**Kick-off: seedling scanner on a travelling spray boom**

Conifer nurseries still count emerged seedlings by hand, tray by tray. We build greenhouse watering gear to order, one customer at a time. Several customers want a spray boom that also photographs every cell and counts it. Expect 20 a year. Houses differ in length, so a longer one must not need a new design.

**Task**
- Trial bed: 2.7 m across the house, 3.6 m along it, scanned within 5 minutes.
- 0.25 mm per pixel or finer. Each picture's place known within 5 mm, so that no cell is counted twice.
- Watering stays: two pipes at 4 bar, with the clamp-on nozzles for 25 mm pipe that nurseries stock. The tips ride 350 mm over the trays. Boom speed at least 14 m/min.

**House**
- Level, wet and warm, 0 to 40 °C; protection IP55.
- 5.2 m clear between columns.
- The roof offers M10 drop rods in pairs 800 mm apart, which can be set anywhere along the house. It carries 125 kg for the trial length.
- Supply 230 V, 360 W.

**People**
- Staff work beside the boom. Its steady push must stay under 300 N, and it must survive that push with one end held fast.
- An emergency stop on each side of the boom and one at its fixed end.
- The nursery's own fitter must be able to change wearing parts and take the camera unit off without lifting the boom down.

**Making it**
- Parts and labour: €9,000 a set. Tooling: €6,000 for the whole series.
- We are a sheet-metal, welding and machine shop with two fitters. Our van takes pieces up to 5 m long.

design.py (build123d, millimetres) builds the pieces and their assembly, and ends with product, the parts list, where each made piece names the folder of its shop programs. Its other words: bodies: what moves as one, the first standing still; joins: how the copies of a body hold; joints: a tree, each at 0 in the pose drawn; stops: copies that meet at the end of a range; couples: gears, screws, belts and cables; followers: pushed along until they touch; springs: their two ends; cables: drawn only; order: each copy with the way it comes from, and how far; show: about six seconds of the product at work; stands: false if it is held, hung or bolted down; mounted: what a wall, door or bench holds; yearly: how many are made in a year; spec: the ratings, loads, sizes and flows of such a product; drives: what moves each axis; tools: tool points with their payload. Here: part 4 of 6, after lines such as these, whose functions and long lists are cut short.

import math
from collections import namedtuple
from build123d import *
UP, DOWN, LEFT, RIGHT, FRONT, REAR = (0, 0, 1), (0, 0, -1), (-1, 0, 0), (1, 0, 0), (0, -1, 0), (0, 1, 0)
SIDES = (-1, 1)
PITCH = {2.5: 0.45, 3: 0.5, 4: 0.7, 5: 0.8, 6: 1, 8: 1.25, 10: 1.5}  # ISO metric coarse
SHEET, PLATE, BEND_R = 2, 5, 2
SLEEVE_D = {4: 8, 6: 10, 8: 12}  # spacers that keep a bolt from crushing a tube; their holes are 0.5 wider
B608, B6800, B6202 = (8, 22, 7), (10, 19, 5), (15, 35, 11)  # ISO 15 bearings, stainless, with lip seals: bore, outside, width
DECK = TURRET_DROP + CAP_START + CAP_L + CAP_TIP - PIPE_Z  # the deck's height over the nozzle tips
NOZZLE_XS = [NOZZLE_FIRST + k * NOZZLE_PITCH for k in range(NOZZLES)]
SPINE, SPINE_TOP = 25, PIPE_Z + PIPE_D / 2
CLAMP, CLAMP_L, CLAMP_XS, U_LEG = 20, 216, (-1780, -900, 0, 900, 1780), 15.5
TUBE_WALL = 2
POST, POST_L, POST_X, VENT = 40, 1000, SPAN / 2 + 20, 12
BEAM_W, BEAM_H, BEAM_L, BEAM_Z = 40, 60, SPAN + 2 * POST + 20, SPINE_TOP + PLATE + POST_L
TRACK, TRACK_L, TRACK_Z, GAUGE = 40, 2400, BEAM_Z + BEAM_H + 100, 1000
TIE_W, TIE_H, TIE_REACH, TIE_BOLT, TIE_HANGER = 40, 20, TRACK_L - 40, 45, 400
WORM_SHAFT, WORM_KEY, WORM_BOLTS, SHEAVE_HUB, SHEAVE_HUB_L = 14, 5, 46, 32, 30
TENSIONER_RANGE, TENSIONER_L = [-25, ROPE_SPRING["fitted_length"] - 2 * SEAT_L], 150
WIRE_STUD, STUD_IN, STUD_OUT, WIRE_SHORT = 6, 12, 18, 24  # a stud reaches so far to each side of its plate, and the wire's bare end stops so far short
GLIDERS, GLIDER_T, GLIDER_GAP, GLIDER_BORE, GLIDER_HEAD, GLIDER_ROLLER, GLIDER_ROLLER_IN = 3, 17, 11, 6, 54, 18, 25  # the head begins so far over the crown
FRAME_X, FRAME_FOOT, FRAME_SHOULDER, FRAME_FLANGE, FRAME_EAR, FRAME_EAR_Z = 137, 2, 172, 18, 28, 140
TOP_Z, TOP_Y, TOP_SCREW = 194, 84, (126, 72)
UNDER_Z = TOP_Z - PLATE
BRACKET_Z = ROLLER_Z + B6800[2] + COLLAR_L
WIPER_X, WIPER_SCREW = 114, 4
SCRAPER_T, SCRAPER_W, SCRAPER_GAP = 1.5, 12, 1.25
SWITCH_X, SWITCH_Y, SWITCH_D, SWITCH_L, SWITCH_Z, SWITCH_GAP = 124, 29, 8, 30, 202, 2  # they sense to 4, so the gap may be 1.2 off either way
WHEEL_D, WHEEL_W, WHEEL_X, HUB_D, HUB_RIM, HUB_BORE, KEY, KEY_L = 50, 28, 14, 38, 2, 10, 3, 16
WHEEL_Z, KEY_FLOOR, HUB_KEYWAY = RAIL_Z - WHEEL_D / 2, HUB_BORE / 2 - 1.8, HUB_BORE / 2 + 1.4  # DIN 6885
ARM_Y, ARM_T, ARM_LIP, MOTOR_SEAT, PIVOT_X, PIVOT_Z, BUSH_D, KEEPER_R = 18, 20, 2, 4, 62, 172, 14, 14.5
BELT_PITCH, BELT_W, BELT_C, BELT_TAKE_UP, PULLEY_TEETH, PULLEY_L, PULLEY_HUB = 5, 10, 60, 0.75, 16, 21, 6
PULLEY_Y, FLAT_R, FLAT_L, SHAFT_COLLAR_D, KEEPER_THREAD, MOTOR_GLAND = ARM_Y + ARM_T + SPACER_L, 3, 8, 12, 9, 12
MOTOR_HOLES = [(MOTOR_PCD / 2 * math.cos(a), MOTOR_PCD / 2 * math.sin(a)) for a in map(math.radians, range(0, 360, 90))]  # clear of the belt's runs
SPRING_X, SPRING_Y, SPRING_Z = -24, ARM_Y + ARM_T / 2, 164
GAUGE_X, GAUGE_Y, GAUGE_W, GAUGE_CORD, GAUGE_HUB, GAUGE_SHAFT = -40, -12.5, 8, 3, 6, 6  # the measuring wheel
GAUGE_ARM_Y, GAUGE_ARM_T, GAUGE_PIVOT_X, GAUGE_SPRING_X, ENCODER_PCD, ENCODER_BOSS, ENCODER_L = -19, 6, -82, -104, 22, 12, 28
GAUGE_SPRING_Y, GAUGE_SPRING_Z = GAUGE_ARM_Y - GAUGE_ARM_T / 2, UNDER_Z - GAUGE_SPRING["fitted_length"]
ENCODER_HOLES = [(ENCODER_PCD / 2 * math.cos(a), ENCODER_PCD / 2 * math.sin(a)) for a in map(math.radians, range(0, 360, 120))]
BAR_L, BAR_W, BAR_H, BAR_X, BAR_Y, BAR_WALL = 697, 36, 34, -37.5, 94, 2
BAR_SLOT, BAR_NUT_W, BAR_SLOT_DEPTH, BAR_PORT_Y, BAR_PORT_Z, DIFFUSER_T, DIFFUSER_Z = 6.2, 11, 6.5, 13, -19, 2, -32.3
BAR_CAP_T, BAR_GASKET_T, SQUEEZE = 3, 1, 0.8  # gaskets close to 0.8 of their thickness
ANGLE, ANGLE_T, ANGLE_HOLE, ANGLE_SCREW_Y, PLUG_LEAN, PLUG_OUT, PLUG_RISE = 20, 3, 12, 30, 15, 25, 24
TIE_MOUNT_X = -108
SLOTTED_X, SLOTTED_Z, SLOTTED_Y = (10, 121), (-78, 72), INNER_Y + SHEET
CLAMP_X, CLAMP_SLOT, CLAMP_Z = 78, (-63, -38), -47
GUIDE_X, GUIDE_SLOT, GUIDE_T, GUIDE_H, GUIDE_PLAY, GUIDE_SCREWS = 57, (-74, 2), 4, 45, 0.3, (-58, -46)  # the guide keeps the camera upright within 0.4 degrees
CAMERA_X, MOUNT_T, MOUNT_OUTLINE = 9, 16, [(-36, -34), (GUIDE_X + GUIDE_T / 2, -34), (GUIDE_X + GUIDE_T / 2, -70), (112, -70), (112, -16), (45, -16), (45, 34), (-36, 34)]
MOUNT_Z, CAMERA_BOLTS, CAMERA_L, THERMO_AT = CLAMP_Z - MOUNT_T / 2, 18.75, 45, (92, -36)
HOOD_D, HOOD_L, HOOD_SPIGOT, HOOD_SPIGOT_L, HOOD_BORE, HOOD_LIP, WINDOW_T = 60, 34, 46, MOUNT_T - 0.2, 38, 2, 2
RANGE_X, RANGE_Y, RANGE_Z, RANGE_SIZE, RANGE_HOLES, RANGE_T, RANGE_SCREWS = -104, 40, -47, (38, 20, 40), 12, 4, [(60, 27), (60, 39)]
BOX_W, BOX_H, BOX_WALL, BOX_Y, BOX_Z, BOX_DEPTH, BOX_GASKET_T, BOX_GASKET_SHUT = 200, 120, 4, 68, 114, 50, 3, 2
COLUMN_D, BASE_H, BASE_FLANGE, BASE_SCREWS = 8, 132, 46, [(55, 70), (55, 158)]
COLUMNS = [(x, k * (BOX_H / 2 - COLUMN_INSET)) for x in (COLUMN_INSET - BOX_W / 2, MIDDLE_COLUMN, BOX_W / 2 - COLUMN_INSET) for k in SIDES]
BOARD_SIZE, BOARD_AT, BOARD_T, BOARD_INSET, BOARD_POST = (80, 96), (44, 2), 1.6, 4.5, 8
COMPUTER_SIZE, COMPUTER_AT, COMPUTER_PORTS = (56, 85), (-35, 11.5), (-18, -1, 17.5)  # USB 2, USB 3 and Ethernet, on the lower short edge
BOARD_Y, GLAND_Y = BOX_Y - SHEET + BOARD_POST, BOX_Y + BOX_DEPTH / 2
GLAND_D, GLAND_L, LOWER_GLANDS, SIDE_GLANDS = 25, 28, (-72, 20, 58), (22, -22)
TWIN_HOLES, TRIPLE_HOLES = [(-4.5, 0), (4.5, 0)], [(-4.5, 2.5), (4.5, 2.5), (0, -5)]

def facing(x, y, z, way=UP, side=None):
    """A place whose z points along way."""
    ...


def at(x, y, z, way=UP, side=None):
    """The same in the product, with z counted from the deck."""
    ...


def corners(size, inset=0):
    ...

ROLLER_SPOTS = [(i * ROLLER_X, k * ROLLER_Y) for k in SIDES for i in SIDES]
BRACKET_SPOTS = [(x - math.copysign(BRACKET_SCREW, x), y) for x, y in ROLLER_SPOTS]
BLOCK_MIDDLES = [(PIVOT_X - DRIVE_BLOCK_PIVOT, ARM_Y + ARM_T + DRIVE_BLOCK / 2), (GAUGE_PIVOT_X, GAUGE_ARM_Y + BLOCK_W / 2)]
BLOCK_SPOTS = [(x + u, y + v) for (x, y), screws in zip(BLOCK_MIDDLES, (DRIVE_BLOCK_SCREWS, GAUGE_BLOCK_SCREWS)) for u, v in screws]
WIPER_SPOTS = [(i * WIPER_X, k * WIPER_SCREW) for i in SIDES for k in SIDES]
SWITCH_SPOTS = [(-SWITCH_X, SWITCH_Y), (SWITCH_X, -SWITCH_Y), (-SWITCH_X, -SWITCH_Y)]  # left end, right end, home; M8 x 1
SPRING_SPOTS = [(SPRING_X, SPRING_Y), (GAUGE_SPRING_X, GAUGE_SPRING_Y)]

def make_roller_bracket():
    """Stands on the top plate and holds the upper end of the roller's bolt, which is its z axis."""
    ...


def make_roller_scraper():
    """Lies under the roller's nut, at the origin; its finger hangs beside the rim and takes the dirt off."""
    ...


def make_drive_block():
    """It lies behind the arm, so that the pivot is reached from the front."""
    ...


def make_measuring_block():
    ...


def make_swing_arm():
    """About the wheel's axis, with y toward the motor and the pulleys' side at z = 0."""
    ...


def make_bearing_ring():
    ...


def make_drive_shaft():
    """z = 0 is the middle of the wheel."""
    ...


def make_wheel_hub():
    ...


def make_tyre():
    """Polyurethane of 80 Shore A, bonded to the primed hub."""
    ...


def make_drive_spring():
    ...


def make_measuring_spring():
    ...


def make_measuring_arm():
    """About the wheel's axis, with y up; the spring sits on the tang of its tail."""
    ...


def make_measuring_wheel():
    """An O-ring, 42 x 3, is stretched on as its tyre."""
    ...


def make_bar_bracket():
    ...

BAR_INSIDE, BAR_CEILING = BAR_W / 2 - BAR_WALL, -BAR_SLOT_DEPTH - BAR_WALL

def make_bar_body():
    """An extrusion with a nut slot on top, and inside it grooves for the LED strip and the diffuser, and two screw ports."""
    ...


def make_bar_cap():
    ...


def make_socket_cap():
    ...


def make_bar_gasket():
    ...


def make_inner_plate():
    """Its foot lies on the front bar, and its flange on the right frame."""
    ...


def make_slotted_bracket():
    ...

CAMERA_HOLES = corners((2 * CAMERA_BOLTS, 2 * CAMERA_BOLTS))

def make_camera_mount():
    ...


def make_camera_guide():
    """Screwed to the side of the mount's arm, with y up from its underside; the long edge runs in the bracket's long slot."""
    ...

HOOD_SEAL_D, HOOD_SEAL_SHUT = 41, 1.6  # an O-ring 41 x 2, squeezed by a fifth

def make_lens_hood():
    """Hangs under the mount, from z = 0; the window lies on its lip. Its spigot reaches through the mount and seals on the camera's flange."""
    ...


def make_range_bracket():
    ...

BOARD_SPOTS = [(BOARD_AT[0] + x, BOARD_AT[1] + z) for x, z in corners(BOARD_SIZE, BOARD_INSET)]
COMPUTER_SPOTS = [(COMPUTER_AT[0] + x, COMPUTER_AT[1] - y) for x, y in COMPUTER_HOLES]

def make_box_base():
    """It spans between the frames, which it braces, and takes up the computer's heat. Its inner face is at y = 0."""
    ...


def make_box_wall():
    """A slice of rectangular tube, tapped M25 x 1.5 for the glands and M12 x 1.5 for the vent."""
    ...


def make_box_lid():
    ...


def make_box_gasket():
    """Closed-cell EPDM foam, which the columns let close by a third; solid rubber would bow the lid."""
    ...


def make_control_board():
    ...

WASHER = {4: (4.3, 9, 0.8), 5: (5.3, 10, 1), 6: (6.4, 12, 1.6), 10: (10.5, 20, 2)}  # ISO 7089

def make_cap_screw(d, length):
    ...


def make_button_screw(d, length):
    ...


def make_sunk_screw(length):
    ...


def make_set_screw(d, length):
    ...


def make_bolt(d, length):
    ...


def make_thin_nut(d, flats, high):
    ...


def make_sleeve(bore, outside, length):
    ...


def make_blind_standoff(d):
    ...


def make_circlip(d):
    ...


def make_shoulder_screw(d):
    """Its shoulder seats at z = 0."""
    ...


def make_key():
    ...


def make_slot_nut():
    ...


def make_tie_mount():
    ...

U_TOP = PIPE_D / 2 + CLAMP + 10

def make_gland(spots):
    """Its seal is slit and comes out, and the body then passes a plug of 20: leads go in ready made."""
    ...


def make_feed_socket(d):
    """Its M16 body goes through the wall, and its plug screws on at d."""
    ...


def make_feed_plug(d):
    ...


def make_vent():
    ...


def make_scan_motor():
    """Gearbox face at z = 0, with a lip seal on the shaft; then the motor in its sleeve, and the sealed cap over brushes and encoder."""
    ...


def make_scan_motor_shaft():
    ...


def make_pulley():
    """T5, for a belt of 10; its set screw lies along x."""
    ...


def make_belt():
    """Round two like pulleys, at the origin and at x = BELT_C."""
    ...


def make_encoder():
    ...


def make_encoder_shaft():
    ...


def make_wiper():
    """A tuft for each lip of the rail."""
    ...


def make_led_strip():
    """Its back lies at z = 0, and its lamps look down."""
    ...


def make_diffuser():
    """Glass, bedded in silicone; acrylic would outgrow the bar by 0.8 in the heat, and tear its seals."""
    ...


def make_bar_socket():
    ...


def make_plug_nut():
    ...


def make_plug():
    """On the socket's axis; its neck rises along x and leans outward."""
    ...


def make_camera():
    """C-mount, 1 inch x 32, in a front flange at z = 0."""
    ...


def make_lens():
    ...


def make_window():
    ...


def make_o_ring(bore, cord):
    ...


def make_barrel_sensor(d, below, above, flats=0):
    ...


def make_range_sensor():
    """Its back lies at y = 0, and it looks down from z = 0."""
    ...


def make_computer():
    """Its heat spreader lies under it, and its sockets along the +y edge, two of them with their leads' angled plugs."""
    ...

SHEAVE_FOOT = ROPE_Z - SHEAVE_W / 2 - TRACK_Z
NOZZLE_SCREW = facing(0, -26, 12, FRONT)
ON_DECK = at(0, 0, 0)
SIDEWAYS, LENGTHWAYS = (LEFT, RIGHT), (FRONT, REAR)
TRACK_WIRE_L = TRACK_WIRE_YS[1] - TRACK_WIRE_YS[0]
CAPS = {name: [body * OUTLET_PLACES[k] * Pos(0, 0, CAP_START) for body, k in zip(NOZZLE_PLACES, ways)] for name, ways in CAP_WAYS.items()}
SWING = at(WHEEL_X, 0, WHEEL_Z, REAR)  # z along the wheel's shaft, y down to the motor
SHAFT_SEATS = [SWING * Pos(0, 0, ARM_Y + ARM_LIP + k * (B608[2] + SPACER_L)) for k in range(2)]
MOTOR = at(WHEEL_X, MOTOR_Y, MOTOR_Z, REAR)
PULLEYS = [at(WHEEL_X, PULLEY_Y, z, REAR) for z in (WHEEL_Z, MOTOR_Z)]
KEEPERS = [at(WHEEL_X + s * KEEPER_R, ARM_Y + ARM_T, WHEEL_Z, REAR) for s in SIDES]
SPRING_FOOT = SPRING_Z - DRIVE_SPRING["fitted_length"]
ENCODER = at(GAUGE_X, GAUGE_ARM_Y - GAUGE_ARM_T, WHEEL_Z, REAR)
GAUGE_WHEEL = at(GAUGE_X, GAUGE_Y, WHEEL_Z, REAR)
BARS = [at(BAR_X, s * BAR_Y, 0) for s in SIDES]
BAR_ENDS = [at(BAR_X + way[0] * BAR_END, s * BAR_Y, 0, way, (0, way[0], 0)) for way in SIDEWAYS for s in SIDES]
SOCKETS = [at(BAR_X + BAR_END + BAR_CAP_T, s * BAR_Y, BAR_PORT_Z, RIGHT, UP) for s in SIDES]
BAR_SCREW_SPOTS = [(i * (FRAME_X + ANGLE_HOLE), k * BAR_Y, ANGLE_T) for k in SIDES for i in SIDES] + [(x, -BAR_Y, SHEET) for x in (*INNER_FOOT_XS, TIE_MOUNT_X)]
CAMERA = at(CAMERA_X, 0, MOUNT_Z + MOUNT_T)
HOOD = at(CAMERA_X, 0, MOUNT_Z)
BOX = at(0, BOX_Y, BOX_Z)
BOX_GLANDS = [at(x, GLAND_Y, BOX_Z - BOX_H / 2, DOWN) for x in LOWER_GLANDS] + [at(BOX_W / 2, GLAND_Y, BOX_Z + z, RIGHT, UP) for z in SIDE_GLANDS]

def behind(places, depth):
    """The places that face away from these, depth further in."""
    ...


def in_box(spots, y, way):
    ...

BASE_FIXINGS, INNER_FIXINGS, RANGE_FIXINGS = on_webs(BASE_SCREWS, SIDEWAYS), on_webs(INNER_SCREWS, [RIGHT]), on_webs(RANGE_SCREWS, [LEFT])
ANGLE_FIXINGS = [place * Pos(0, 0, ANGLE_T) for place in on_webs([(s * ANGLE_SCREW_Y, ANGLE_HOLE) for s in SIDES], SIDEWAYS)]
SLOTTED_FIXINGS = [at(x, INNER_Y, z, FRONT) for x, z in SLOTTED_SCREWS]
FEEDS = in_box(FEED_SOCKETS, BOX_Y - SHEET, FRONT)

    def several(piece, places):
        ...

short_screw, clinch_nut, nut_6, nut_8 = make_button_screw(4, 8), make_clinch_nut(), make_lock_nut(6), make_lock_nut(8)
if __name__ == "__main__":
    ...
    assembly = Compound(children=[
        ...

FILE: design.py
        *several(make_roller_bracket(), [at(x, y, TOP_Z, side=(math.copysign(1, x), 0, 0)) for x, y in ROLLER_SPOTS]),  # Roller bracket

        *several(short_screw, [at(x, y, TOP_Z + SHEET) for x, y in BRACKET_SPOTS]),  # Bracket screw
        *several(make_cap_screw(6, 40), [at(x, y, UNDER_Z, DOWN) for x, y in ROLLER_SPOTS]),  # Roller bolt
        *several(make_roller_scraper(), [at(x, y, BRACKET_Z + SHEET, side=(0, math.copysign(1, y), 0)) for x, y in ROLLER_SPOTS]),  # Roller scraper
        *several(nut_6, [at(x, y, BRACKET_Z + SHEET + SCRAPER_T) for x, y in ROLLER_SPOTS]),  # Roller nut
        *several(make_wiper(), [at(s * WIPER_X, 0, TOP_Z) for s in SIDES]),  # Rail wiper
        *several(make_button_screw(3, 8), [at(x, y, TOP_Z + 3) for x, y in WIPER_SPOTS]),  # Wiper screw
        *several(make_barrel_sensor(SWITCH_D, SWITCH_L, 0), [at(x, y, SWITCH_Z) for x, y in SWITCH_SPOTS]),  # Limit switch
        *several(make_thin_nut(SWITCH_D, 13, 4), [at(x, y, TOP_Z) for x, y in SWITCH_SPOTS]),  # Switch nut

        at(*BLOCK_MIDDLES[0], UNDER_Z) * make_drive_block(),  # Drive block-1
        at(*BLOCK_MIDDLES[1], UNDER_Z) * make_measuring_block(),  # Measuring block-1
        *several(make_button_screw(5, 16), [at(x, y, TOP_Z) for x, y in BLOCK_SPOTS]),  # Block screw
        SWING * Pos(0, 0, ARM_Y + ARM_T) * make_swing_arm(),  # Swing arm-1
        at(PIVOT_X, ARM_Y, PIVOT_Z, REAR) * make_sleeve(10, BUSH_D + 0.04, ARM_T),  # Pivot bush-1
        at(PIVOT_X, ARM_Y + ARM_T, PIVOT_Z, FRONT) * make_shoulder_screw(10),  # Drive pivot-1
        SHAFT_SEATS[0] * Pos(0, 0, B608[2]) * make_bearing_ring(),  # Bearing ring-1
        *several(make_sleeve(*WASHER[4]), KEEPERS),  # Keeper washer
        *several(short_screw, [keeper * Pos(0, 0, WASHER[4][2]) for keeper in KEEPERS]),  # Keeper screw
        SWING * make_drive_shaft(),  # Drive shaft-1
        at(WHEEL_X + KEY_FLOOR, 0, WHEEL_Z, RIGHT) * make_key(),  # Wheel key-1
        SWING * make_wheel_hub(),  # Wheel hub-1
        SWING * make_tyre(),  # Tyre-1
        at(WHEEL_X, -WHEEL_W / 2, WHEEL_Z, FRONT) * make_circlip(HUB_BORE),  # Hub circlip-1
        MOTOR * make_scan_motor(),  # Scan motor-1
        MOTOR * make_scan_motor_shaft(),  # Scan motor shaft-1
        *several(make_cap_screw(4, 10), [MOTOR * Pos(x, y, MOTOR_SEAT) for x, y in MOTOR_HOLES]),  # Motor screw
        *several(make_pulley(), PULLEYS),  # Pulley
        *several(make_set_screw(4, 6), [pulley * facing(FLAT_R + 6, 0, PULLEY_HUB / 2, RIGHT) for pulley in PULLEYS]),  # Pulley screw
        at(WHEEL_X, PULLEY_Y + (PULLEY_HUB + PULLEY_L) / 2, WHEEL_Z, REAR, DOWN) * make_belt(),  # Belt-1
        at(SPRING_X, SPRING_Y, SPRING_FOOT - 1.2, DOWN) * make_bolt(5, 60),  # Spring bolt-1
        at(SPRING_X, SPRING_Y, SPRING_FOOT) * make_drive_spring(),  # Drive spring-1
        at(SPRING_X, SPRING_Y, SPRING_FOOT, DOWN) * make_sleeve(5.3, 15, 1.2),  # Spring washer-1
        at(SPRING_X, SPRING_Y, UNDER_Z, DOWN) * make_thin_nut(5, 8, 2.7),  # Spring nut-1
        at(GAUGE_X, GAUGE_ARM_Y, WHEEL_Z, FRONT) * make_measuring_arm(),  # Measuring arm-1
        at(GAUGE_PIVOT_X, GAUGE_ARM_Y, PIVOT_Z, FRONT) * make_shoulder_screw(5),  # Measuring pivot-1
        ENCODER * make_encoder(),  # Encoder-1
        ENCODER * make_encoder_shaft(),  # Encoder shaft-1
        *several(make_button_screw(3, 10), [ENCODER * Pos(x, y, GAUGE_ARM_T) for x, y in ENCODER_HOLES]),  # Encoder screw
        GAUGE_WHEEL * make_measuring_wheel(),  # Measuring wheel-1
        GAUGE_WHEEL * make_o_ring(WHEEL_D - 2 * GAUGE_CORD, GAUGE_CORD),  # Measuring tyre-1
        GAUGE_WHEEL * facing(GAUGE_SHAFT / 2 - 0.5 + 5, 0, (GAUGE_W + GAUGE_HUB) / 2, RIGHT) * make_set_screw(3, 5),  # Measuring wheel screw-1
        at(GAUGE_SPRING_X, GAUGE_SPRING_Y, GAUGE_SPRING_Z) * make_measuring_spring(),  # Measuring spring-1
        at(GAUGE_SPRING_X, GAUGE_SPRING_Y, TOP_Z) * make_set_screw(5, 12),  # Spring guide-1

        *several(make_bar_bracket(), [at(way[0] * FRAME_X, 0, 0, side=way) for way in SIDEWAYS]),  # Bar bracket
        *several(clinch_nut, behind(ANGLE_FIXINGS, ANGLE_T + SHEET)),  # Angle clinch nut
        *several(short_screw, ANGLE_FIXINGS),  # Angle screw
        *several(make_bar_body(), BARS),  # Bar body
        *several(make_led_strip(), [bar * Pos(0, 0, BAR_CEILING) for bar in BARS]),  # LED strip
        *several(make_diffuser(), [bar * Pos(0, 0, DIFFUSER_Z) for bar in BARS]),  # Diffuser
        *several(make_slot_nut(), [at(x, y, -BAR_WALL) for x, y, _ in BAR_SCREW_SPOTS]),  # Slot nut
        *several(make_sleeve(*WASHER[5]), [at(*spot) for spot in BAR_SCREW_SPOTS[:4]]),  # Bar washer
        *several(make_cap_screw(5, 10), [at(x, y, z + WASHER[5][2]) for x, y, z in BAR_SCREW_SPOTS[:4]]),  # Bar screw
        *several(make_cap_screw(5, 8), [at(*spot) for spot in BAR_SCREW_SPOTS[4:6]]),  # Inner foot screw
        at(TIE_MOUNT_X, -BAR_Y, 0) * make_tie_mount(),  # Tie mount-1
        at(*BAR_SCREW_SPOTS[6]) * make_cap_screw(5, 8),  # Tie mount screw-1
        *several(make_bar_gasket(), [end * Pos(0, 0, -BAR_GASKET_T * SQUEEZE) for end in BAR_ENDS]),  # Bar gasket
        *several(make_bar_cap(), BAR_ENDS[:2]),  # Bar cap
        *several(make_socket_cap(), BAR_ENDS[2:]),  # Socket cap
        *several(make_sunk_screw(12), [end * Pos(s * BAR_PORT_Y, BAR_PORT_Z, BAR_CAP_T) for end in BAR_ENDS for s in SIDES]),  # Bar cap screw
        *several(make_bar_socket(), SOCKETS),  # Bar socket
        *several(make_plug_nut(), SOCKETS),  # Plug nut
        *several(make_plug(), SOCKETS),  # Plug

        ON_DECK * make_inner_plate(),  # Inner plate-1
        *several(clinch_nut, behind(INNER_FIXINGS, 2 * SHEET)),  # Inner clinch nut
        *several(short_screw, INNER_FIXINGS),  # Inner screw
        ON_DECK * make_slotted_bracket(),  # Slotted bracket-1
        *several(clinch_nut, behind(SLOTTED_FIXINGS, 2 * SHEET)),  # Slotted clinch nut
        *several(short_screw, SLOTTED_FIXINGS),  # Slotted screw
        at(0, 0, MOUNT_Z) * make_camera_mount(),  # Camera mount-1
        at(CLAMP_X, SLOTTED_Y, CLAMP_Z, FRONT) * make_button_screw(4, 12),  # Clamp screw-1
        at(GUIDE_X - GUIDE_T / 2, 0, MOUNT_Z, RIGHT) * make_camera_guide(),  # Camera guide-1
        *several(make_button_screw(4, 12), [at(GUIDE_X - GUIDE_T / 2, y, CLAMP_Z, LEFT) for y in GUIDE_SCREWS]),  # Guide screw
        CAMERA * make_camera(),  # Camera-1
        CAMERA * make_lens(),  # Lens-1
        *several(make_cap_screw(3, 25), [CAMERA * Pos(x, y, 4) for x, y in CAMERA_HOLES]),  # Camera screw
        HOOD * make_lens_hood(),  # Lens hood-1
        CAMERA * Pos(0, 0, -HOOD_SEAL_SHUT / 2) * make_o_ring(HOOD_SEAL_D, 2),  # Hood seal-1
        HOOD * Pos(0, 0, HOOD_LIP - HOOD_L) * make_window(),  # Window-1
        at(*THERMO_AT, MOUNT_Z + MOUNT_T) * make_barrel_sensor(18, 34, 16, 24),  # Leaf thermometer-1
        ON_DECK * make_range_bracket(),  # Range bracket-1
        *several(clinch_nut, behind(RANGE_FIXINGS, SHEET + RANGE_T)),  # Range clinch nut
        *several(short_screw, RANGE_FIXINGS),  # Range bracket screw
        at(RANGE_X, RANGE_Y, RANGE_Z) * make_range_sensor(),  # Range sensor-1
        *several(make_button_screw(3, 10), [at(RANGE_X + s * RANGE_HOLES, RANGE_Y + RANGE_T, RANGE_Z + RANGE_SIZE[2] / 2, REAR) for s in SIDES]),  # Range screw

        BOX * make_box_base(),  # Box base-1
        *several(clinch_nut, behind(BASE_FIXINGS, 2 * SHEET)),  # Base clinch nut
        *several(short_screw, BASE_FIXINGS),  # Base screw
        *several(make_blind_standoff(3), in_box(BOARD_SPOTS, BOX_Y - SHEET, REAR)),  # Board standoff
        *several(make_blind_standoff(2.5), in_box(COMPUTER_SPOTS, BOX_Y - SHEET, REAR)),  # Computer standoff
        in_box([BOARD_AT], BOARD_Y, REAR)[0] * make_control_board(),  # Control board-1
        in_box([COMPUTER_AT], BOARD_Y, REAR)[0] * make_computer(),  # Computer-1
        *several(make_cap_screw(3, 5), in_box(BOARD_SPOTS, BOARD_Y + BOARD_T, REAR)),  # Board screw
        *several(make_cap_screw(2.5, 5), in_box(COMPUTER_SPOTS, BOARD_Y + BOARD_T, REAR)),  # Computer screw
        *several(make_sleeve(4, COLUMN_D, BOX_DEPTH), in_box(COLUMNS, BOX_Y, REAR)),  # Box column
        *several(short_screw, in_box(COLUMNS, BOX_Y - SHEET, FRONT) + in_box(COLUMNS, BOX_Y + BOX_DEPTH + SHEET, REAR)),  # Box screw
        *several(make_box_gasket(), [at(0, GLAND_Y + way[1] * BOX_DEPTH / 2, BOX_Z, (0, -way[1], 0)) for way in LENGTHWAYS]),  # Box gasket
        at(0, GLAND_Y, BOX_Z) * make_box_wall(),  # Box wall-1
        at(0, BOX_Y + BOX_DEPTH, BOX_Z, REAR) * make_box_lid(),  # Box lid-1
        BOX_GLANDS[0] * make_gland(TRIPLE_HOLES),  # Triple gland-1
        *several(make_gland(TWIN_HOLES), BOX_GLANDS[1:]),  # Twin gland
        FEEDS[0] * make_feed_socket(16),  # Feed socket-1
        FEEDS[0] * make_feed_plug(16),  # Feed plug-1
        FEEDS[1] * make_feed_socket(12),  # Data socket-1
        FEEDS[1] * make_feed_plug(12),  # Data plug-1
        *several(make_thin_nut(16, 20, 4), behind(FEEDS, SHEET)),  # Socket nut
        at(-BOX_W / 2, GLAND_Y, BOX_Z, LEFT) * make_vent(),  # Box vent-1
    ])


# ---------------------------------------------------------------- the product

SHEET_ALU, ALU, PROFILE, STEEL = "aluminium 5052-H32", "aluminium 6061-T6", "aluminium 6063-T6", "mild steel S235"
STAINLESS, TURNING_STAINLESS, ACETAL = "stainless steel 304", "stainless steel 303", "acetal (POM)"
GREY, BAR_GREY, BLACK = "#b9b9bd paint", "#cdd2d2 paint", "#1c1d1f paint"


def thread(d, start, end, male=False, pitch=None):
    return {"male": male, "d": d, "pitch": pitch or PITCH[d], "from": list(start), "to": list(end)}


def axial(d, z0, z1, male=False, pitch=None, spots=((0, 0),)):
    return [thread(d, (x, y, z0), (x, y, z1), male, pitch) for x, y in spots]


def made(material, finish, *names):
    return {name: {"folder": name.lower().replace(" ", "_"), "material": material, "finish": finish} for name in names}


def standard(size, *names, finish="stainless steel"):
    return {name: {"bought": size, "finish": finish} for name in names}


def unit(sold_as, material, finish, grams, threads=()):
    return {"bought": sold_as, "material": material, "finish": finish, "grams": grams, **({"threads": list(threads)} if threads else {})}


SCAN_MOTOR = "planetary gear motor PG42, 24 V, 51:1, 110 rpm, 2.7 N m, 2.8 A, with encoder, sealed to IP65, stainless shaft, four M4 on 35"
TRAVEL_MOTOR = "worm gear motor 030, 230 V 120 W, 30:1, 47 rpm, 16 N m, IP55, with inverter and encoder"
WHEEL_ENCODER = "rotary encoder 30 mm, 5 V, 1000 pulses, IP65"
SCAN_TROLLEY = "wire-rope festoon trolley 160 long, two rollers, saddle 70 x 24 with clamp pad, 6 kg"
TRACK_TROLLEY = "wire-rope festoon trolley 220 long, two rollers, saddle 100 x 40 with clamp pad, 6 kg"
NOZZLE_BODY = "clamp-on triple nozzle body with drip stop, for 25 mm pipe"
BREAKER_BOX = "distribution box IP65 with mains inlet, glands, 30 mA residual-current breaker 6 A, latching safety relay 230 V, reset button and terminals"
PLUG = "moulded cable plug M12 A, 4 pins, angled, 4 A, IP67"
RING_TERMINAL = "crimp ring terminal M6, blue, 1.5-2.5 mm2"
STOP_STATION = "emergency stop station 68 x 68, 40 mm head, 2 NC, IP65, with glands"

PIECES = {
    **made(STEEL, "zinc steel", "Track tube", "Track tie", "Track cap", "Track lug", "Switch bracket", "Drive plate", "Return plate", "Nip guard",
           "Beam", "Post", "Post foot", "Trolley plate", "Rope anchor", "Wire arm", "End hanger", "Middle hanger", "Track splice", "Festoon jib", "Trolley rib", "Trolley stem", "Stop hanger"),
    **made("cast iron", "zinc steel", "Drive sheave"),
    **made(PROFILE, "aluminium", "Rail", "Spine", "Spray pipe", "Cross clamp", "Stay rod", "Bar bracket", "Box wall"),
    **made(PROFILE, BAR_GREY, "Bar body"),
    **made(ALU, "aluminium", "Return sheave", "Spring seat", "Tension seat", "Lift stop", "End stop", "Drive block", "Measuring block", "Swing arm", "Bearing ring", "Wheel hub", "Measuring wheel"),
    **made(ALU, BLACK, "Camera mount", "Lens hood"),
    **made(SHEET_ALU, "aluminium", "Supply plate", "Stay bracket", "Top plate", "Measuring arm", "Tow arm", "Range bracket", "Box lid", "Slotted bracket"),
    **made(SHEET_ALU, "black anodised aluminium", "Camera guide"),
    **made(SHEET_ALU, GREY, "Front cover", "Rear cover", "Inner plate"),
    **made(SHEET_ALU, "#6e7274 paint", "Left frame", "Right frame", "Box base"),
    **made(SHEET_ALU, BAR_GREY, "Bar cap", "Socket cap"),
    **made(STAINLESS, "stainless steel", "Wheel guard", "Wheel hanger", "Roller bracket", "Roller scraper", "Stop nut", "Drive spring", "Measuring spring", "Rope spring"),
    **made("stainless steel 430", "stainless steel", "End cam", "Home cam"),  # ferritic, which the switches sense at their full range
    **made(TURNING_STAINLESS, "stainless steel", "Stub axle", "Trolley axle", "Load axle", "Spacer", "Roller bush", "Eccentric bush", "Drive shaft"),
    **made(ACETAL, "white plastic", "Guided wheel", "Floating wheel", "Load wheel"),
    **made(ACETAL, "black plastic", "Guide roller"),
    **made("TPU", "#c98a2b plastic", "Tyre"),
    **made("silicone", "grey rubber", "Bar gasket"),
    **made("foam", "black rubber", "Box gasket"),
    **made("FR4", "green", "Control board"),

    # Screws are A2. Those that have no nylon-insert nut are set in medium thread lock, which also seals the bars' cap screws.
    **standard("ISO4762 M2.5x5", "Computer screw"), **standard("ISO4762 M3x5", "Board screw"), **standard("ISO4762 M3x25", "Camera screw"),
    **standard("ISO4762 M4x10", "Motor screw"), **standard("ISO4762 M4x50", "Stop box screw", "Access point screw"), **standard("ISO4762 M4x30", "Breaker screw"),
    **standard("ISO4762 M5x8", "Inner foot screw", "Tie mount screw"), **standard("ISO4762 M5x10", "Bar screw"), **standard("ISO4762 M6x50", "Guard screw"), **standard("ISO4017 M6x16", "Earth stud"),
    **standard("ISO4762 M5x12", "Rail screw"), **standard("ISO4017 M5x60", "Spring bolt"), **standard("ISO4762 M6x40", "Roller bolt"),
    **standard("ISO4762 M6x16", "Travel motor screw", "Sheave screw", "Stay screw"), **standard("ISO4762 M6x45", "Stop screw"), **standard("ISO4762 M6x55", "Rope keeper screw"),
    **standard("ISO7380 M3x8", "Cover screw", finish="blackened steel"), **standard("ISO7380 M4x12", "Clamp screw", "Guide screw", finish="blackened steel"),
    **standard("ISO7380 M3x8", "Wiper screw", "Cam screw"), **standard("ISO7380 M3x10", "Encoder screw", "Range screw"),
    **standard("ISO7380 M4x8", "Tow screw", "Bracket screw", "Keeper screw", "Angle screw", "Inner screw", "Slotted screw", "Range bracket screw", "Base screw"),
    **standard("ISO7380 M4x10", "Frame screw", "Supply screw"), **standard("ISO4026 M5x12", "Spring guide"), **standard("ISO7380 M5x16", "Block screw"),
    **standard("ISO7380 M6x20", "Hanger screw"), **standard("ISO10642 M3x12", "Bar cap screw"),
    **standard("ISO4026 M3x5", "Measuring wheel screw"), **standard("ISO4026 M4x6", "Pulley screw"),
    **standard("ISO4017 M6x40", "Foot bolt"), **standard("ISO4017 M6x55", "Spine bolt", "Supply bolt", "Tow clamp bolt"), **standard("ISO4017 M6x20", "End clamp bolt"),
    **standard("ISO4017 M8x40", "Plate bolt"), **standard("ISO4017 M8x55", "Splice bolt"), **standard("ISO4035 M8x1", "Switch nut"), **standard("ISO4035 M12x1", "Reference nut"),
    **standard("ISO4017 M8x60", "Lift stop bolt"), **standard("ISO4017 M8x80", "Beam bolt"), **standard("ISO4017 M10x20", "Stub bolt"),
    **standard("ISO10511 M4", "Stop box nut", "Breaker nut", "Access point nut"), **standard("ISO4035 M5", "Spring nut"),
    **standard("ISO7040 M8", "Buffer nut", "Plate nut", "Beam nut", "Lift stop nut", "Splice nut", "Rope nut"),
    **standard("ISO7040 M6", "Wire nut", "Foot nut", "Clamp nut", "Supply nut", "Eye nut", "Hanger nut", "Roller nut", "Guard nut", "Earth nut", "Rope keeper nut", "End clamp nut"),
    **standard("ISO7089 M4", "Keeper washer"), **standard("ISO7089 M5", "Bar washer"), **standard("ISO7089 M6", "Earth washer"), **standard("ISO7089 M10", "Stub washer"), **standard("STANDOFF M3x16", "Cover standoff"),
    **standard("CLINCH M4", *(f"{n} clinch nut" for n in ("Supply", "Frame", "Tow", "Angle", "Inner", "Slotted", "Range", "Base"))),
    **standard("BEARING 608", "Wheel bearing inner", "Wheel bearing outer"), **standard("BEARING 6800", "Roller bearing inner", "Roller bearing outer"),
    **standard("BEARING 6202", "Stub bearing inner", "Stub bearing outer"),
    **standard("ORING 41x2", "Hood seal", finish="black rubber"),
    "Measuring tyre": unit("O-ring of EPDM, 3 mm cord, stretched 5% on its wheel", "rubber EPDM", "black rubber", 1.2),
    "Box screw": unit("sealing screw M4 x 8, button head with an O-ring under it", STAINLESS, "stainless steel", 1.2, axial(4, 0, -8, True)),
    "Earth terminal": unit(RING_TERMINAL, "copper, tinned", "tin", 1.06),
    "Earth sleeve": unit(RING_TERMINAL, "pvc", "blue plastic", 0.09),
    "Guard spacer": unit("spacer sleeve 6.4 x 12 x 30", STAINLESS, "stainless steel", 19),
    "Rope keeper": unit("spacer sleeve 6.4 x 12 x 40", STAINLESS, "stainless steel", 25),
    "Tie mount": unit("cable tie mount for an M5 screw", "PA6", "black plastic", 0.8),
    "Track grommet": unit("open grommet, bore 8, for 5 mm plate", "rubber EPDM", "black rubber", 2),
    "Cord grommet": unit("open grommet, bore 5, for 4 mm plate", "rubber EPDM", "black rubber", 1),
    "Axle circlip": {**unit("shaft circlip DIN 471 8 x 0.8", "stainless spring steel", "stainless steel", 0.2), "flexible": True},
    "Hub circlip": {**unit("shaft circlip DIN 471 10 x 1", "stainless spring steel", "stainless steel", 0.3), "flexible": True},
    "Stub circlip": {**unit("shaft circlip DIN 471 15 x 1", "stainless spring steel", "stainless steel", 0.7), "flexible": True},
    "Sheave washer": unit("large washer 6.4 x 24 x 2", STAINLESS, "stainless steel", 7),
    "Spring washer": unit("large washer ISO 7093 M5", STAINLESS, "stainless steel", 1.5),
    "Roller collar": unit("spacer sleeve 6.2 x 12 x 2", STAINLESS, "stainless steel", 1.3),
    **{name: unit(f"tube spacer {d + 0.3:g} x {SLEEVE_D[d]}, {across - TUBE_WALL} long", STAINLESS, "stainless steel", grams)
       for name, d, across, grams in (("Beam spacer", 8, BEAM_H, 27), ("Spine spacer", 6, SPINE, 9), ("Supply spacer", 6, POST, 14), ("Stop box spacer", 4, POST, 11),
                                      ("Plate spacer", 8, TIE_H, 8), ("Breaker spacer", 4, TIE_H, 5), ("Clamp spacer", 6, CLAMP, 7), ("Tow clamp spacer", 6, BEAM_W, 14),
                                      ("Access point spacer", 4, POST, 11), ("Splice spacer", 8, TRACK - TUBE_WALL, 17))},
    "Glider": unit(SCAN_TROLLEY, "PA6", "black plastic", 115),
    "Glider roller": unit(SCAN_TROLLEY, ACETAL, "white plastic", 5),
    "Track glider": unit(TRACK_TROLLEY, "PA6", "black plastic", 190),
    "Track glider roller": unit(TRACK_TROLLEY, ACETAL, "white plastic", 5),
    "End clamp": unit("festoon end clamp 160 long, saddle 70 x 24 with clamp pad", "PA6", "black plastic", 120),
    "Track clamp": unit("festoon end clamp 220 long, saddle 100 x 40 with clamp pad", "PA6", "black plastic", 205),
    "Tow clamp": unit("festoon towing clamp 220 long, saddle 100 x 40 with clamp pad", "PA6", "black plastic", 205),
    "Pivot bush": unit("sintered bush 10 x 14 x 20", "sintered bronze", "bronze", 10),
    "Drive pivot": unit("shoulder screw ISO 7379 10 x 20, M8", STAINLESS, "stainless steel", 27, axial(8, 0, -13, True)),
    "Measuring pivot": unit("shoulder screw 5 x 6, M4", STAINLESS, "stainless steel", 3.5, axial(4, 0, -8, True)),
    "Wheel key": unit("parallel key DIN 6885 A 3 x 3 x 16", STAINLESS, "stainless steel", 1),
    "Slot nut": unit("sliding slot nut M5, slot 6", STAINLESS, "stainless steel", 5, axial(5, 0, -4)),
    "Cable eye": unit("eye bolt M6, stainless A2, ring 28", STAINLESS, "stainless steel", 26, axial(6, 0, -13, True)),
    "Rope eye": unit("eye bolt M8 x 20, stainless A2, ring 36", STAINLESS, "stainless steel", 52, axial(8, 0, -20, True)),
    "Tension eye": unit("eye bolt M8 x 150, stainless A2, ring 36", STAINLESS, "stainless steel", 100, axial(8, -50, -TENSIONER_L, True)),
    "U bolt": unit("U-bolt M6 for 25 mm pipe, long legs", STAINLESS, "stainless steel", 30, axial(6, U_TOP, U_TOP - 25, True, spots=[(0, s * U_LEG) for s in SIDES])),
    "Board standoff": unit("blind clinch standoff M3 x 8, zinc-plated, for a 4.2 hole", "zinc steel", "zinc steel", 0.72, axial(3, BOARD_POST, BOARD_POST - 4)),
    "Computer standoff": unit("blind clinch standoff M2.5 x 8, zinc-plated, for a 4.2 hole", "zinc steel", "zinc steel", 0.75, axial(2.5, BOARD_POST, BOARD_POST - 4)),
    "Box column": unit("aluminium spacer 8 x 50, threaded M4", ALU, "aluminium", 5, axial(4, 0, BOX_DEPTH)),
    **{name: unit(f"polyamide gland M25 x 1.5, IP66, with a slit seal for {count} leads of 4 to 5 mm with plugs", "PA6", "black plastic", 18, axial(GLAND_D, 0, -8, True, 1.5))
       for name, count in (("Twin gland", 2), ("Triple gland", 3))},
    "Feed socket": unit("panel connector M16, 7 pins, 5 A a pin, IP67, with leads, rear thread M16 x 1.5", "brass", "nickel", 28, axial(16, 0, -14, True, 1.5) + axial(16, 3, 13, True, 0.75)),
    "Feed plug": unit("cable plug M16, 7 pins, 5 A a pin, IP67, with cord grip for 9 mm", "PA6", "black plastic", 24, axial(16, 4, 13, pitch=0.75)),
    "Data socket": unit("panel connector M12 X, IP67, with Ethernet lead, rear thread M16 x 1.5", "brass", "nickel", 26, axial(16, 0, -14, True, 1.5) + axial(12, 3, 13, True, 1)),
    "Data plug": unit("moulded cable plug M12 X, IP67", "TPU", "black plastic", 14, axial(12, 4, 13, pitch=1)),
    "Socket nut": unit("locknut M16 x 1.5", "brass", "nickel", 5, axial(16, 0, 4, pitch=1.5)),
    "Box vent": unit("membrane vent plug M12 x 1.5, IP68", "PA6", "black plastic", 2, axial(12, 0, -6, True, 1.5)),
    "Rail buffer": unit("rubber buffer 15 x 15 with M4 stud", "rubber NR", "black rubber", 6, axial(4, 0, -10, True)),
    "Track buffer": unit("rubber buffer 30 x 30 with M8 stud", "rubber NR", "black rubber", 42, axial(8, 0, -20, True)),
    **{name: unit(f"stainless wire rope 4 mm with one swaged M6 stud, {length / 1000:.1f} m", "stainless steel 316", "stainless steel", grams, axial(WIRE_STUD, STUD_IN - length / 2, -STUD_OUT - length / 2, True))
       for name, length, grams in (("Festoon wire", 2 * POST_X, 305), ("Track wire", TRACK_WIRE_L, 380))},
    "Wire stud": unit("hand-crimp stud terminal M6 for 4 mm wire rope", "stainless steel 316", "stainless steel", 16, axial(WIRE_STUD, -STUD_IN, STUD_OUT, True)),
    "Scan motor": unit(SCAN_MOTOR, "steel and zinc", "steel", 760, axial(4, 0, -8, spots=MOTOR_HOLES)),
    "Scan motor shaft": unit(SCAN_MOTOR, "stainless steel 420", "stainless steel", 12),
    "Pulley": unit("timing pulley T5, 16 teeth, 10 mm belt, bore 8", ALU, "aluminium", 19, [thread(4, (4, 0, PULLEY_HUB / 2), (9, 0, PULLEY_HUB / 2))]),
    "Belt": {**unit("timing belt T5, 10 wide, endless, 200 long, 40 teeth", "rubber", "black rubber", 5), "flexible": True},
    "Encoder": unit(WHEEL_ENCODER, "aluminium", "black paint", 60, axial(3, 0, -6, spots=ENCODER_HOLES)),
    "Encoder shaft": unit(WHEEL_ENCODER, STAINLESS, "stainless steel", 7),
    "Limit switch": unit("inductive proximity switch M8 x 1, 4 mm, PNP, normally closed, 24 V, IP67", STAINLESS, "stainless steel", 10, axial(SWITCH_D, -1, 1 - SWITCH_L, True, 1)),
    "Rail wiper": unit("strip brush 38 x 14 in a holder", "PA6", "black plastic", 3),
    "LED strip": unit("LED strip on aluminium board 696 x 31, 24 V 20 W, white, with current regulators", "aluminium", "white paint", 100),
    "Diffuser": unit("opal glass strip 697 x 31.5 x 2, edges seamed", "glass", "white paint", 110),
    "Bar socket": unit("panel connector M12 A, 4 pins, 4 A, IP67, rear thread M12 x 1", "brass", "nickel", 11, axial(12, 0, -6, True, 1) + axial(12, 3, 12, True, 1)),
    "Plug nut": unit(PLUG, "brass", "nickel", 6, axial(12, 4, 12, pitch=1)),
    "Plug": unit(PLUG, "TPU", "black plastic", 8),
    "Camera": unit("industrial colour camera, 12 megapixels, global shutter, C-mount, USB 3, 5 V 3 W, IP67", "aluminium", BLACK, 110, axial(25.4, 0, 6, pitch=0.794)),
    "Lens": unit("C-mount lens 16 mm f/2.8", "aluminium and glass", BLACK, 75, axial(25.4, 0, 4, True, 0.794)),
    "Window": unit("coated glass window 37.7 x 2", "glass", "clear", 6),
    "Leaf thermometer": unit("infrared temperature sensor M18 x 1, 15:1 optics, 24 V, IP65", STAINLESS, BLACK, 70, axial(18, 0, -34, True, 1)),
    "Range sensor": unit("laser range sensor 2 m, 24 V 1 W, IP67", "PC", "black plastic", 40, [thread(3, (s * RANGE_HOLES, 0, RANGE_SIZE[2] / 2), (s * RANGE_HOLES, -8, RANGE_SIZE[2] / 2)) for s in SIDES]),
    "Computer": unit("single-board computer 85 x 56 with heat spreader, 5 V 8 W", "FR4", "#1d5c38 plastic", 85),
    "Travel motor": unit(TRAVEL_MOTOR, "aluminium", "#3c5f8f paint", 5400, axial(6, 0, 12, spots=corners((WORM_BOLTS, WORM_BOLTS)))),
    "Travel motor shaft": unit(TRAVEL_MOTOR, "steel C45", "steel", 100, axial(6, SHEAVE_FOOT + 0.5, SHEAVE_FOOT + 18.5)),
    "Reference switch": unit("inductive proximity switch M12 x 1, 8 mm, normally closed, 24 V, IP67", "brass", "nickel", 35, axial(12, 0, -24, True, 1)),
    "Power supply": unit("potted power supply 230 V to 24 V, 240 W, IP67", "aluminium", "aluminium", 1250),
    "Breaker box": unit(BREAKER_BOX, "PC V0", "light grey plastic", 850),
    "Reset button": unit(BREAKER_BOX, "PA6", "blue plastic", 12),
    "Access point": unit("outdoor wireless access point with antenna, two Ethernet ports and glands, 24 V 4 W, IP67", "PC V0", "white plastic", 320),
    "Junction box": unit("junction box IP65 with glands, terminals, and a 7.5 A fuse for the 24 V side", "PC V0", "light grey plastic", 300),
    "Water valve": unit("solenoid water valve 24 V 6 W, 10 bar, IP65, one inlet and two outlets, hose tails 11", "PA6-GF30", "black plastic", 240),
    "Stop box": unit(STOP_STATION, "ABS", "yellow plastic", 115),
    "Stop button": unit(STOP_STATION, "PA6", "red plastic", 28),
    "Pipe inlet": unit("compression fitting 25 mm with clamp ring and hose tail 11", "PP", "black plastic", 25),
    "Pipe cap": unit("compression end cap 25 mm with clamp ring", "PP", "black plastic", 22),
    "Nozzle body": unit(NOZZLE_BODY, "PA6-GF30", "black plastic", 119, [thread(4, NOZZLE_SCREW.position, (NOZZLE_SCREW * Pos(0, 0, -8)).position)]),
    "Nozzle screw": unit(NOZZLE_BODY, STAINLESS, "stainless steel", 1.2, axial(4, 0, -8, True)),
    **{name: unit(f"bayonet nozzle cap with flat-fan tip 110-{size}", ACETAL, f"{colour} plastic", 9) for name, size, colour in (("Blue cap", "03", "#1b8fd0"), ("Yellow cap", "02", "#e3cf2e"), ("Red cap", "04", "#b3252e"))},
}
PIECES["Top plate"]["threads"] = axial(5, 0, -PLATE, spots=SPRING_SPOTS)


def every(*pieces):
    """All copies of these pieces."""
    return [child for piece in pieces for child in some(piece, *range(1, COUNT.get(piece, 1) + 1))]


def some(piece, *numbers):
    return [f"{piece}-{n}" for n in numbers]


def nth(n, *pieces):
    return [f"{piece}-{n}" for piece in pieces]


def spot(x, y, z):
    return [x, y, DECK + z]


def pairs(kind, firsts, seconds):
    return [[a, b, kind] for a, b in zip(firsts, seconds * len(firsts) if len(seconds) == 1 else seconds)]


def put(copies, way=UP, travel=40):
    return {"put": copies, "from": list(way), "travel": travel}


def fit(group, way=UP, travel=40):
    return put([f"@{group}"], way, travel)


def aside(name, *steps):
    return {"group": name, "steps": list(steps)}


COUNT = {
    "Track tube": 4, "Track splice": 2, "Splice bolt": 8, "Splice spacer": 8, "Splice nut": 8, "Track tie": 5, "Track cap": 4, "Track lug": 2, "Track buffer": 4, "Buffer nut": 4, "Switch bracket": 2,
    "Reference switch": 2, "Reference nut": 2, "Track grommet": 2, "Breaker screw": 2, "Breaker spacer": 2, "Breaker nut": 2, "Earth stud": 2, "Earth washer": 2, "Earth terminal": 2,
    "Earth sleeve": 2, "Earth nut": 2, "Plate bolt": 4, "Plate spacer": 4, "Plate nut": 4, "Nip guard": 2, "Guard screw": 4, "Guard spacer": 4, "Guard nut": 4, "Rope keeper": 2,
    "Rope keeper screw": 2, "Rope keeper nut": 2, "Travel motor screw": 4, "Guided wheel": 2, "Floating wheel": 2, "Trolley axle": 4, "Wheel guard": 4, "Stub bearing inner": 9, "Stub bearing outer": 9,
    "Stub circlip": 5, "Stub washer": 5, "Stub bolt": 5, "Post": 2, "Post foot": 2, "Trolley plate": 2, "Trolley rib": 2, "Trolley stem": 2, "Lift stop": 4, "Lift stop bolt": 4,

    "Lift stop nut": 4, "Rope nut": 2, "Wire arm": 2, "Wire nut": 4, "Wire stud": 2, "Glider": 3, "Glider roller": 6, "Track glider": 3, "Track glider roller": 6, "End clamp bolt": 4,
    "Tow clamp bolt": 2, "Tow clamp spacer": 2, "End clamp nut": 6, "End hanger": 2, "Stay bracket": 4, "Rail screw": 14, "Stay screw": 2, "Beam bolt": 3, "Beam spacer": 3, "Beam nut": 3,
    "End stop": 2, "End cam": 2, "Cam screw": 6, "Stop nut": 2, "Stop screw": 4, "Rail buffer": 2, "Spine spacer": 9, "Foot bolt": 4, "Foot nut": 4, "Spray pipe": 2, "Cross clamp": 5,
    "Clamp spacer": 5, "U bolt": 10, "Spine bolt": 5, "Clamp nut": 25, "Nozzle body": 12, "Nozzle screw": 12, "Blue cap": 12, "Yellow cap": 12, "Red cap": 12, "Pipe inlet": 2,
    "Pipe cap": 2, "Supply clinch nut": 6, "Supply bolt": 2, "Supply spacer": 2, "Supply nut": 2, "Supply screw": 6, "Stop box": 3, "Stop button": 3, "Stop box screw": 6,
    "Stop box spacer": 6, "Stop box nut": 6, "Access point screw": 2, "Access point spacer": 2, "Access point nut": 2, "Frame clinch nut": 4, "Frame screw": 4, "Cover standoff": 8,
    "Cover screw": 8, "Tow clinch nut": 2, "Tow screw": 2, "Wheel hanger": 2, "Hanger screw": 4, "Hanger nut": 4, "Load axle": 2, "Spacer": 6, "Load wheel": 4, "Wheel bearing inner": 6,
    "Wheel bearing outer": 6, "Axle circlip": 4, "Roller bush": 2, "Eccentric bush": 2, "Guide roller": 4, "Roller bearing inner": 4, "Roller bearing outer": 4, "Roller collar": 4,
    "Roller bracket": 4, "Bracket screw": 4, "Roller bolt": 4, "Roller scraper": 4, "Roller nut": 4, "Rail wiper": 2, "Wiper screw": 4, "Limit switch": 3, "Switch nut": 3,
    "Block screw": 4, "Keeper washer": 2, "Keeper screw": 2, "Motor screw": 4, "Pulley": 2, "Pulley screw": 2, "Encoder screw": 3, "Bar bracket": 2, "Angle clinch nut": 4,
    "Angle screw": 4, "Bar body": 2, "LED strip": 2, "Diffuser": 2, "Slot nut": 7, "Bar washer": 4, "Bar screw": 4, "Inner foot screw": 2, "Bar gasket": 4, "Bar cap": 2,
    "Socket cap": 2, "Bar cap screw": 8, "Bar socket": 2, "Plug nut": 2, "Plug": 2, "Inner clinch nut": 2, "Inner screw": 2, "Slotted clinch nut": 4, "Slotted screw": 4,
    "Guide screw": 2, "Camera screw": 4, "Range clinch nut": 2, "Range bracket screw": 2, "Range screw": 2, "Base clinch nut": 4, "Base screw": 4, "Board standoff": 4,
    "Board screw": 4, "Computer standoff": 4, "Computer screw": 4, "Box column": 6, "Box screw": 12, "Box gasket": 2, "Twin gland": 4, "Socket nut": 2,
}

FOUR = range(1, 5)
SCAN_BODIES, TRAVEL_BODIES = ([f"{axis} glider {k + 1}" for k in range(GLIDERS)] for axis in ("scan", "travel"))
GLIDER_ROLLERS = [(f"{body} roller {n}", body) for body in SCAN_BODIES + TRAVEL_BODIES for n in (1, 2)]
EARTHING, STOP_FIXING = ("Earth stud", "Earth washer", "Earth terminal", "Earth sleeve", "Earth nut"), ("Stop box screw", "Stop box spacer", "Stop box nut")
TROLLEY_WHEELS = every("Guided wheel", "Floating wheel")

BODIES = {
    "track": every("Track tube", "Track splice", "Splice bolt", "Splice spacer", "Splice nut", "Track tie", "Track cap", "Festoon jib", "Track lug", "Track buffer", "Buffer nut", "Reference switch",
                   "Reference nut", "Drive plate", "Return plate", "Plate bolt", "Plate nut", "Plate spacer", "Travel motor", "Travel motor screw", "Track wire", "Track clamp",
                   "Switch bracket", "Track grommet", "Breaker box", "Reset button", "Breaker screw", "Breaker spacer", "Breaker nut", "Nip guard", "Guard screw", "Guard spacer",
                   "Guard nut", "Rope keeper", "Rope keeper screw", "Rope keeper nut", "Stub axle", "Stop hanger")
    + nth(1, *EARTHING) + nth(3, "Stop box", "Stop button") + nth(5, "Stub circlip", "Stub washer", "Stub bolt", *STOP_FIXING) + nth(6, *STOP_FIXING) + ["Stub bearing inner-9", "Wire stud-2"]
    + [copy for n in (3, 4) for copy in nth(n, "Wire nut", "End clamp bolt", "End clamp nut")],
    "drive sheave": every("Travel motor shaft", "Drive sheave", "Sheave washer", "Sheave screw"),
    "return sheave": ["Return sheave-1", "Stub bearing outer-9"],
    "boom": every("Beam", "Post", "Post foot", "Trolley plate", "Trolley rib", "Trolley stem", "Trolley axle", "Wheel guard", "Lift stop", "Lift stop bolt", "Lift stop nut", "Rope anchor", "Rope eye",
                  "Rope spring", "Wire arm", "Festoon wire", "End clamp", "Tow clamp", "Tow clamp bolt", "Tow clamp spacer", "Rail", "End hanger", "Middle hanger", "Stay bracket",
                  "Rail screw", "Stay rod", "Stay screw", "Beam bolt", "Beam spacer", "Beam nut", "End stop", "Stop nut", "Stop screw", "Rail buffer", "End cam", "Home cam", "Cam screw",
                  "Spine", "Spine spacer", "Foot bolt", "Foot nut", "Spray pipe", "Cross clamp", "Clamp spacer", "U bolt", "Spine bolt", "Clamp nut", "Nozzle body", "Nozzle screw", *CAPS,
                  "Pipe inlet", "Pipe cap", "Supply plate", "Supply clinch nut", "Supply bolt", "Supply spacer", "Supply nut", "Power supply", "Junction box", "Water valve", "Supply screw",
                  "Access point", "Access point screw", "Access point spacer", "Access point nut")
    + nth(1, "Spring seat", "Rope nut", "Wire stud") + nth(2, *EARTHING) + some("End clamp nut", 1, 2, 5, 6) + every("Stub bearing inner")[:8]
    + [copy for n in (1, 2) for copy in nth(n, "Wire nut", "End clamp bolt", "Stop box", "Stop button")]
    + [copy for n in FOUR for copy in nth(n, "Stub circlip", "Stub washer", "Stub bolt", *STOP_FIXING)],
    "rope tensioner": ["Tension eye-1", "Tension seat-1", "Rope nut-2"],
    **{f"trolley wheel {n}": [wheel, *some("Stub bearing outer", 2 * n - 1, 2 * n)] for n, wheel in zip(FOUR, TROLLEY_WHEELS)},
    **{body: [copy] for body, copy in zip(SCAN_BODIES + TRAVEL_BODIES, every("Glider", "Track glider"))},
    **{body: [copy] for (body, _), copy in zip(GLIDER_ROLLERS, every("Glider roller", "Track glider roller"))},
    "carriage": every("Top plate", "Left frame", "Right frame", "Frame clinch nut", "Frame screw", "Cover standoff", "Front cover", "Rear cover", "Cover screw", "Cable eye", "Eye nut", "Tow arm", "Cord grommet",
                      "Tow clinch nut", "Tow screw", "Wheel hanger", "Hanger screw", "Hanger nut", "Load axle", "Axle circlip", "Roller bush", "Eccentric bush", "Roller bearing inner",
                      "Roller collar", "Roller bracket", "Bracket screw", "Roller bolt", "Roller scraper", "Roller nut", "Rail wiper", "Wiper screw", "Limit switch", "Switch nut", "Drive block",
                      "Measuring block", "Block screw", "Drive pivot", "Spring bolt", "Drive spring", "Spring washer", "Spring nut", "Measuring pivot", "Measuring spring", "Spring guide",
                      "Bar bracket", "Angle clinch nut", "Angle screw", "Bar body", "LED strip", "Diffuser", "Slot nut", "Bar screw", "Bar washer", "Inner foot screw", "Bar gasket", "Bar cap", "Socket cap", "Bar cap screw",
                      "Bar socket", "Plug nut", "Plug", "Inner plate", "Inner clinch nut", "Inner screw", "Slotted bracket", "Slotted clinch nut", "Slotted screw", "Range bracket",
                      "Range clinch nut", "Range bracket screw", "Range sensor", "Range screw", "Box base", "Base clinch nut", "Base screw", "Board standoff", "Control board", "Computer",
                      "Board screw", "Box column", "Box screw", "Box gasket", "Box wall", "Box lid", "Twin gland", "Triple gland", "Box vent",
                      "Computer standoff", "Computer screw", "Feed socket", "Feed plug", "Data socket", "Data plug", "Socket nut", "Tie mount", "Tie mount screw")
    + some("Spacer", *FOUR) + some("Wheel bearing inner", *FOUR),
    **{f"load wheel {n}": nth(n, "Load wheel", "Wheel bearing outer") for n in FOUR},
    **{f"guide roller {n}": nth(n, "Guide roller", "Roller bearing outer") for n in FOUR},
    "swing arm": every("Swing arm", "Pivot bush", "Bearing ring", "Keeper washer", "Keeper screw", "Scan motor", "Motor screw", "Belt") + some("Wheel bearing outer", 5, 6),
    "drive wheel": every("Drive shaft", "Wheel key", "Wheel hub", "Tyre", "Hub circlip") + nth(1, "Pulley", "Pulley screw") + some("Wheel bearing inner", 5, 6) + some("Spacer", 5, 6),
    "motor shaft": ["Scan motor shaft-1"] + nth(2, "Pulley", "Pulley screw"),
    "measuring arm": every("Measuring arm", "Encoder", "Encoder screw"),
    "measuring wheel": every("Encoder shaft", "Measuring wheel", "Measuring tyre", "Measuring wheel screw"),
    "camera": every("Camera mount", "Clamp screw", "Camera guide", "Guide screw", "Camera", "Lens", "Camera screw", "Lens hood", "Hood seal", "Window", "Leaf thermometer"),
}

FRAMES = ["Left frame-1", "Right frame-1"]
JOINS = [
    # Each section of track, and the portal, is MIG-welded, then galvanised.
    *[[tie, tube, "weld"] for ties, tubes in (((1, 2, 3), (3, 4)), ((4, 5), (1, 2))) for tie in some("Track tie", *ties) for tube in some("Track tube", *tubes)],
    *pairs("weld", every("Track cap"), some("Track tube", 3, 4, 1, 2)), *pairs("weld", every("Festoon jib", "Track lug", "Stop hanger"), ["Track tie-1", "Festoon jib-1", "Track tie-5", "Track tie-1"]),
    *pairs("weld", every("Switch bracket"), some("Track cap", 1, 3)),
    *pairs("weld", every("Post", "Trolley plate", "Trolley stem", "Rope anchor"), ["Beam-1"]), *pairs("weld", every("Post foot", "Wire arm"), every("Post") * 2),
    *pairs("weld", every("Trolley stem", "Trolley rib"), every("Trolley plate") * 2), *pairs("weld", every("Trolley rib"), every("Trolley stem")),
    # Bearings in acetal are pressed in over a barb.
    *pairs("press", every("Stub bearing outer"), [wheel for wheel in TROLLEY_WHEELS for _ in SIDES] + ["Return sheave-1"]),
    *pairs("press", every("Wheel bearing outer"), every("Load wheel") + ["Swing arm-1"] * 2), *pairs("press", every("Roller bearing outer"), every("Guide roller")),
    ["Pivot bush-1", "Swing arm-1", "press"],
    # The tyre is bonded with polyurethane adhesive; window and diffusers are bedded in neutral silicone.
    ["Tyre-1", "Wheel hub-1", "glue"], ["Window-1", "Lens hood-1", "glue"], *pairs("glue", every("Diffuser"), every("Bar body")),
    # The drive shaft is bonded in its inner rings with medium-strength retaining compound and activator, so that they don't creep on it.
    *pairs("glue", some("Wheel bearing inner", 5, 6), ["Drive shaft-1"]),
    # Self-clinching nuts and standoffs
    *pairs("press", every("Supply clinch nut"), ["Supply plate-1"]), *pairs("press", every("Tow clinch nut"), ["Rear cover-1"]),
    *pairs("press", every("Frame clinch nut", "Angle clinch nut", "Cover standoff"), [frame for _ in FOUR for frame in FRAMES for _ in SIDES]),
    *pairs("press", every("Inner clinch nut"), ["Inner plate-1"]), *pairs("press", every("Slotted clinch nut"), ["Slotted bracket-1"]),
    *pairs("press", every("Range clinch nut"), ["Range bracket-1"]), *pairs("press", every("Base clinch nut", "Board standoff", "Computer standoff"), ["Box base-1"]),
    *pairs("clamp", every("Nozzle body"), [pipe for pipe in every("Spray pipe") for _ in NOZZLE_XS]), *pairs("clamp", every("Pipe inlet", "Pipe cap"), every("Spray pipe") * 2),
    *pairs("crimp", every("Wire stud"), every("Festoon wire", "Track wire")),
    # The caps lock by a quarter-turn bayonet, and each turret clicks round by hand to open another one
    *pairs("clamp", every(*CAPS), every("Nozzle body") * 3),
]


def hinge(name, on, place, **more):
    """A body that turns about the z axis of place."""
    return {"name": name, "type": "hinge", "on": on, "moves": name, "at": list(place.position), "axis": list(place.z_axis.direction), **more}


def slide(name, on, moves, place, axis, ends, **more):
    return {"name": name, "type": "slide", "on": on, "moves": moves, "at": place, "axis": list(axis), "range": list(ends), **more}
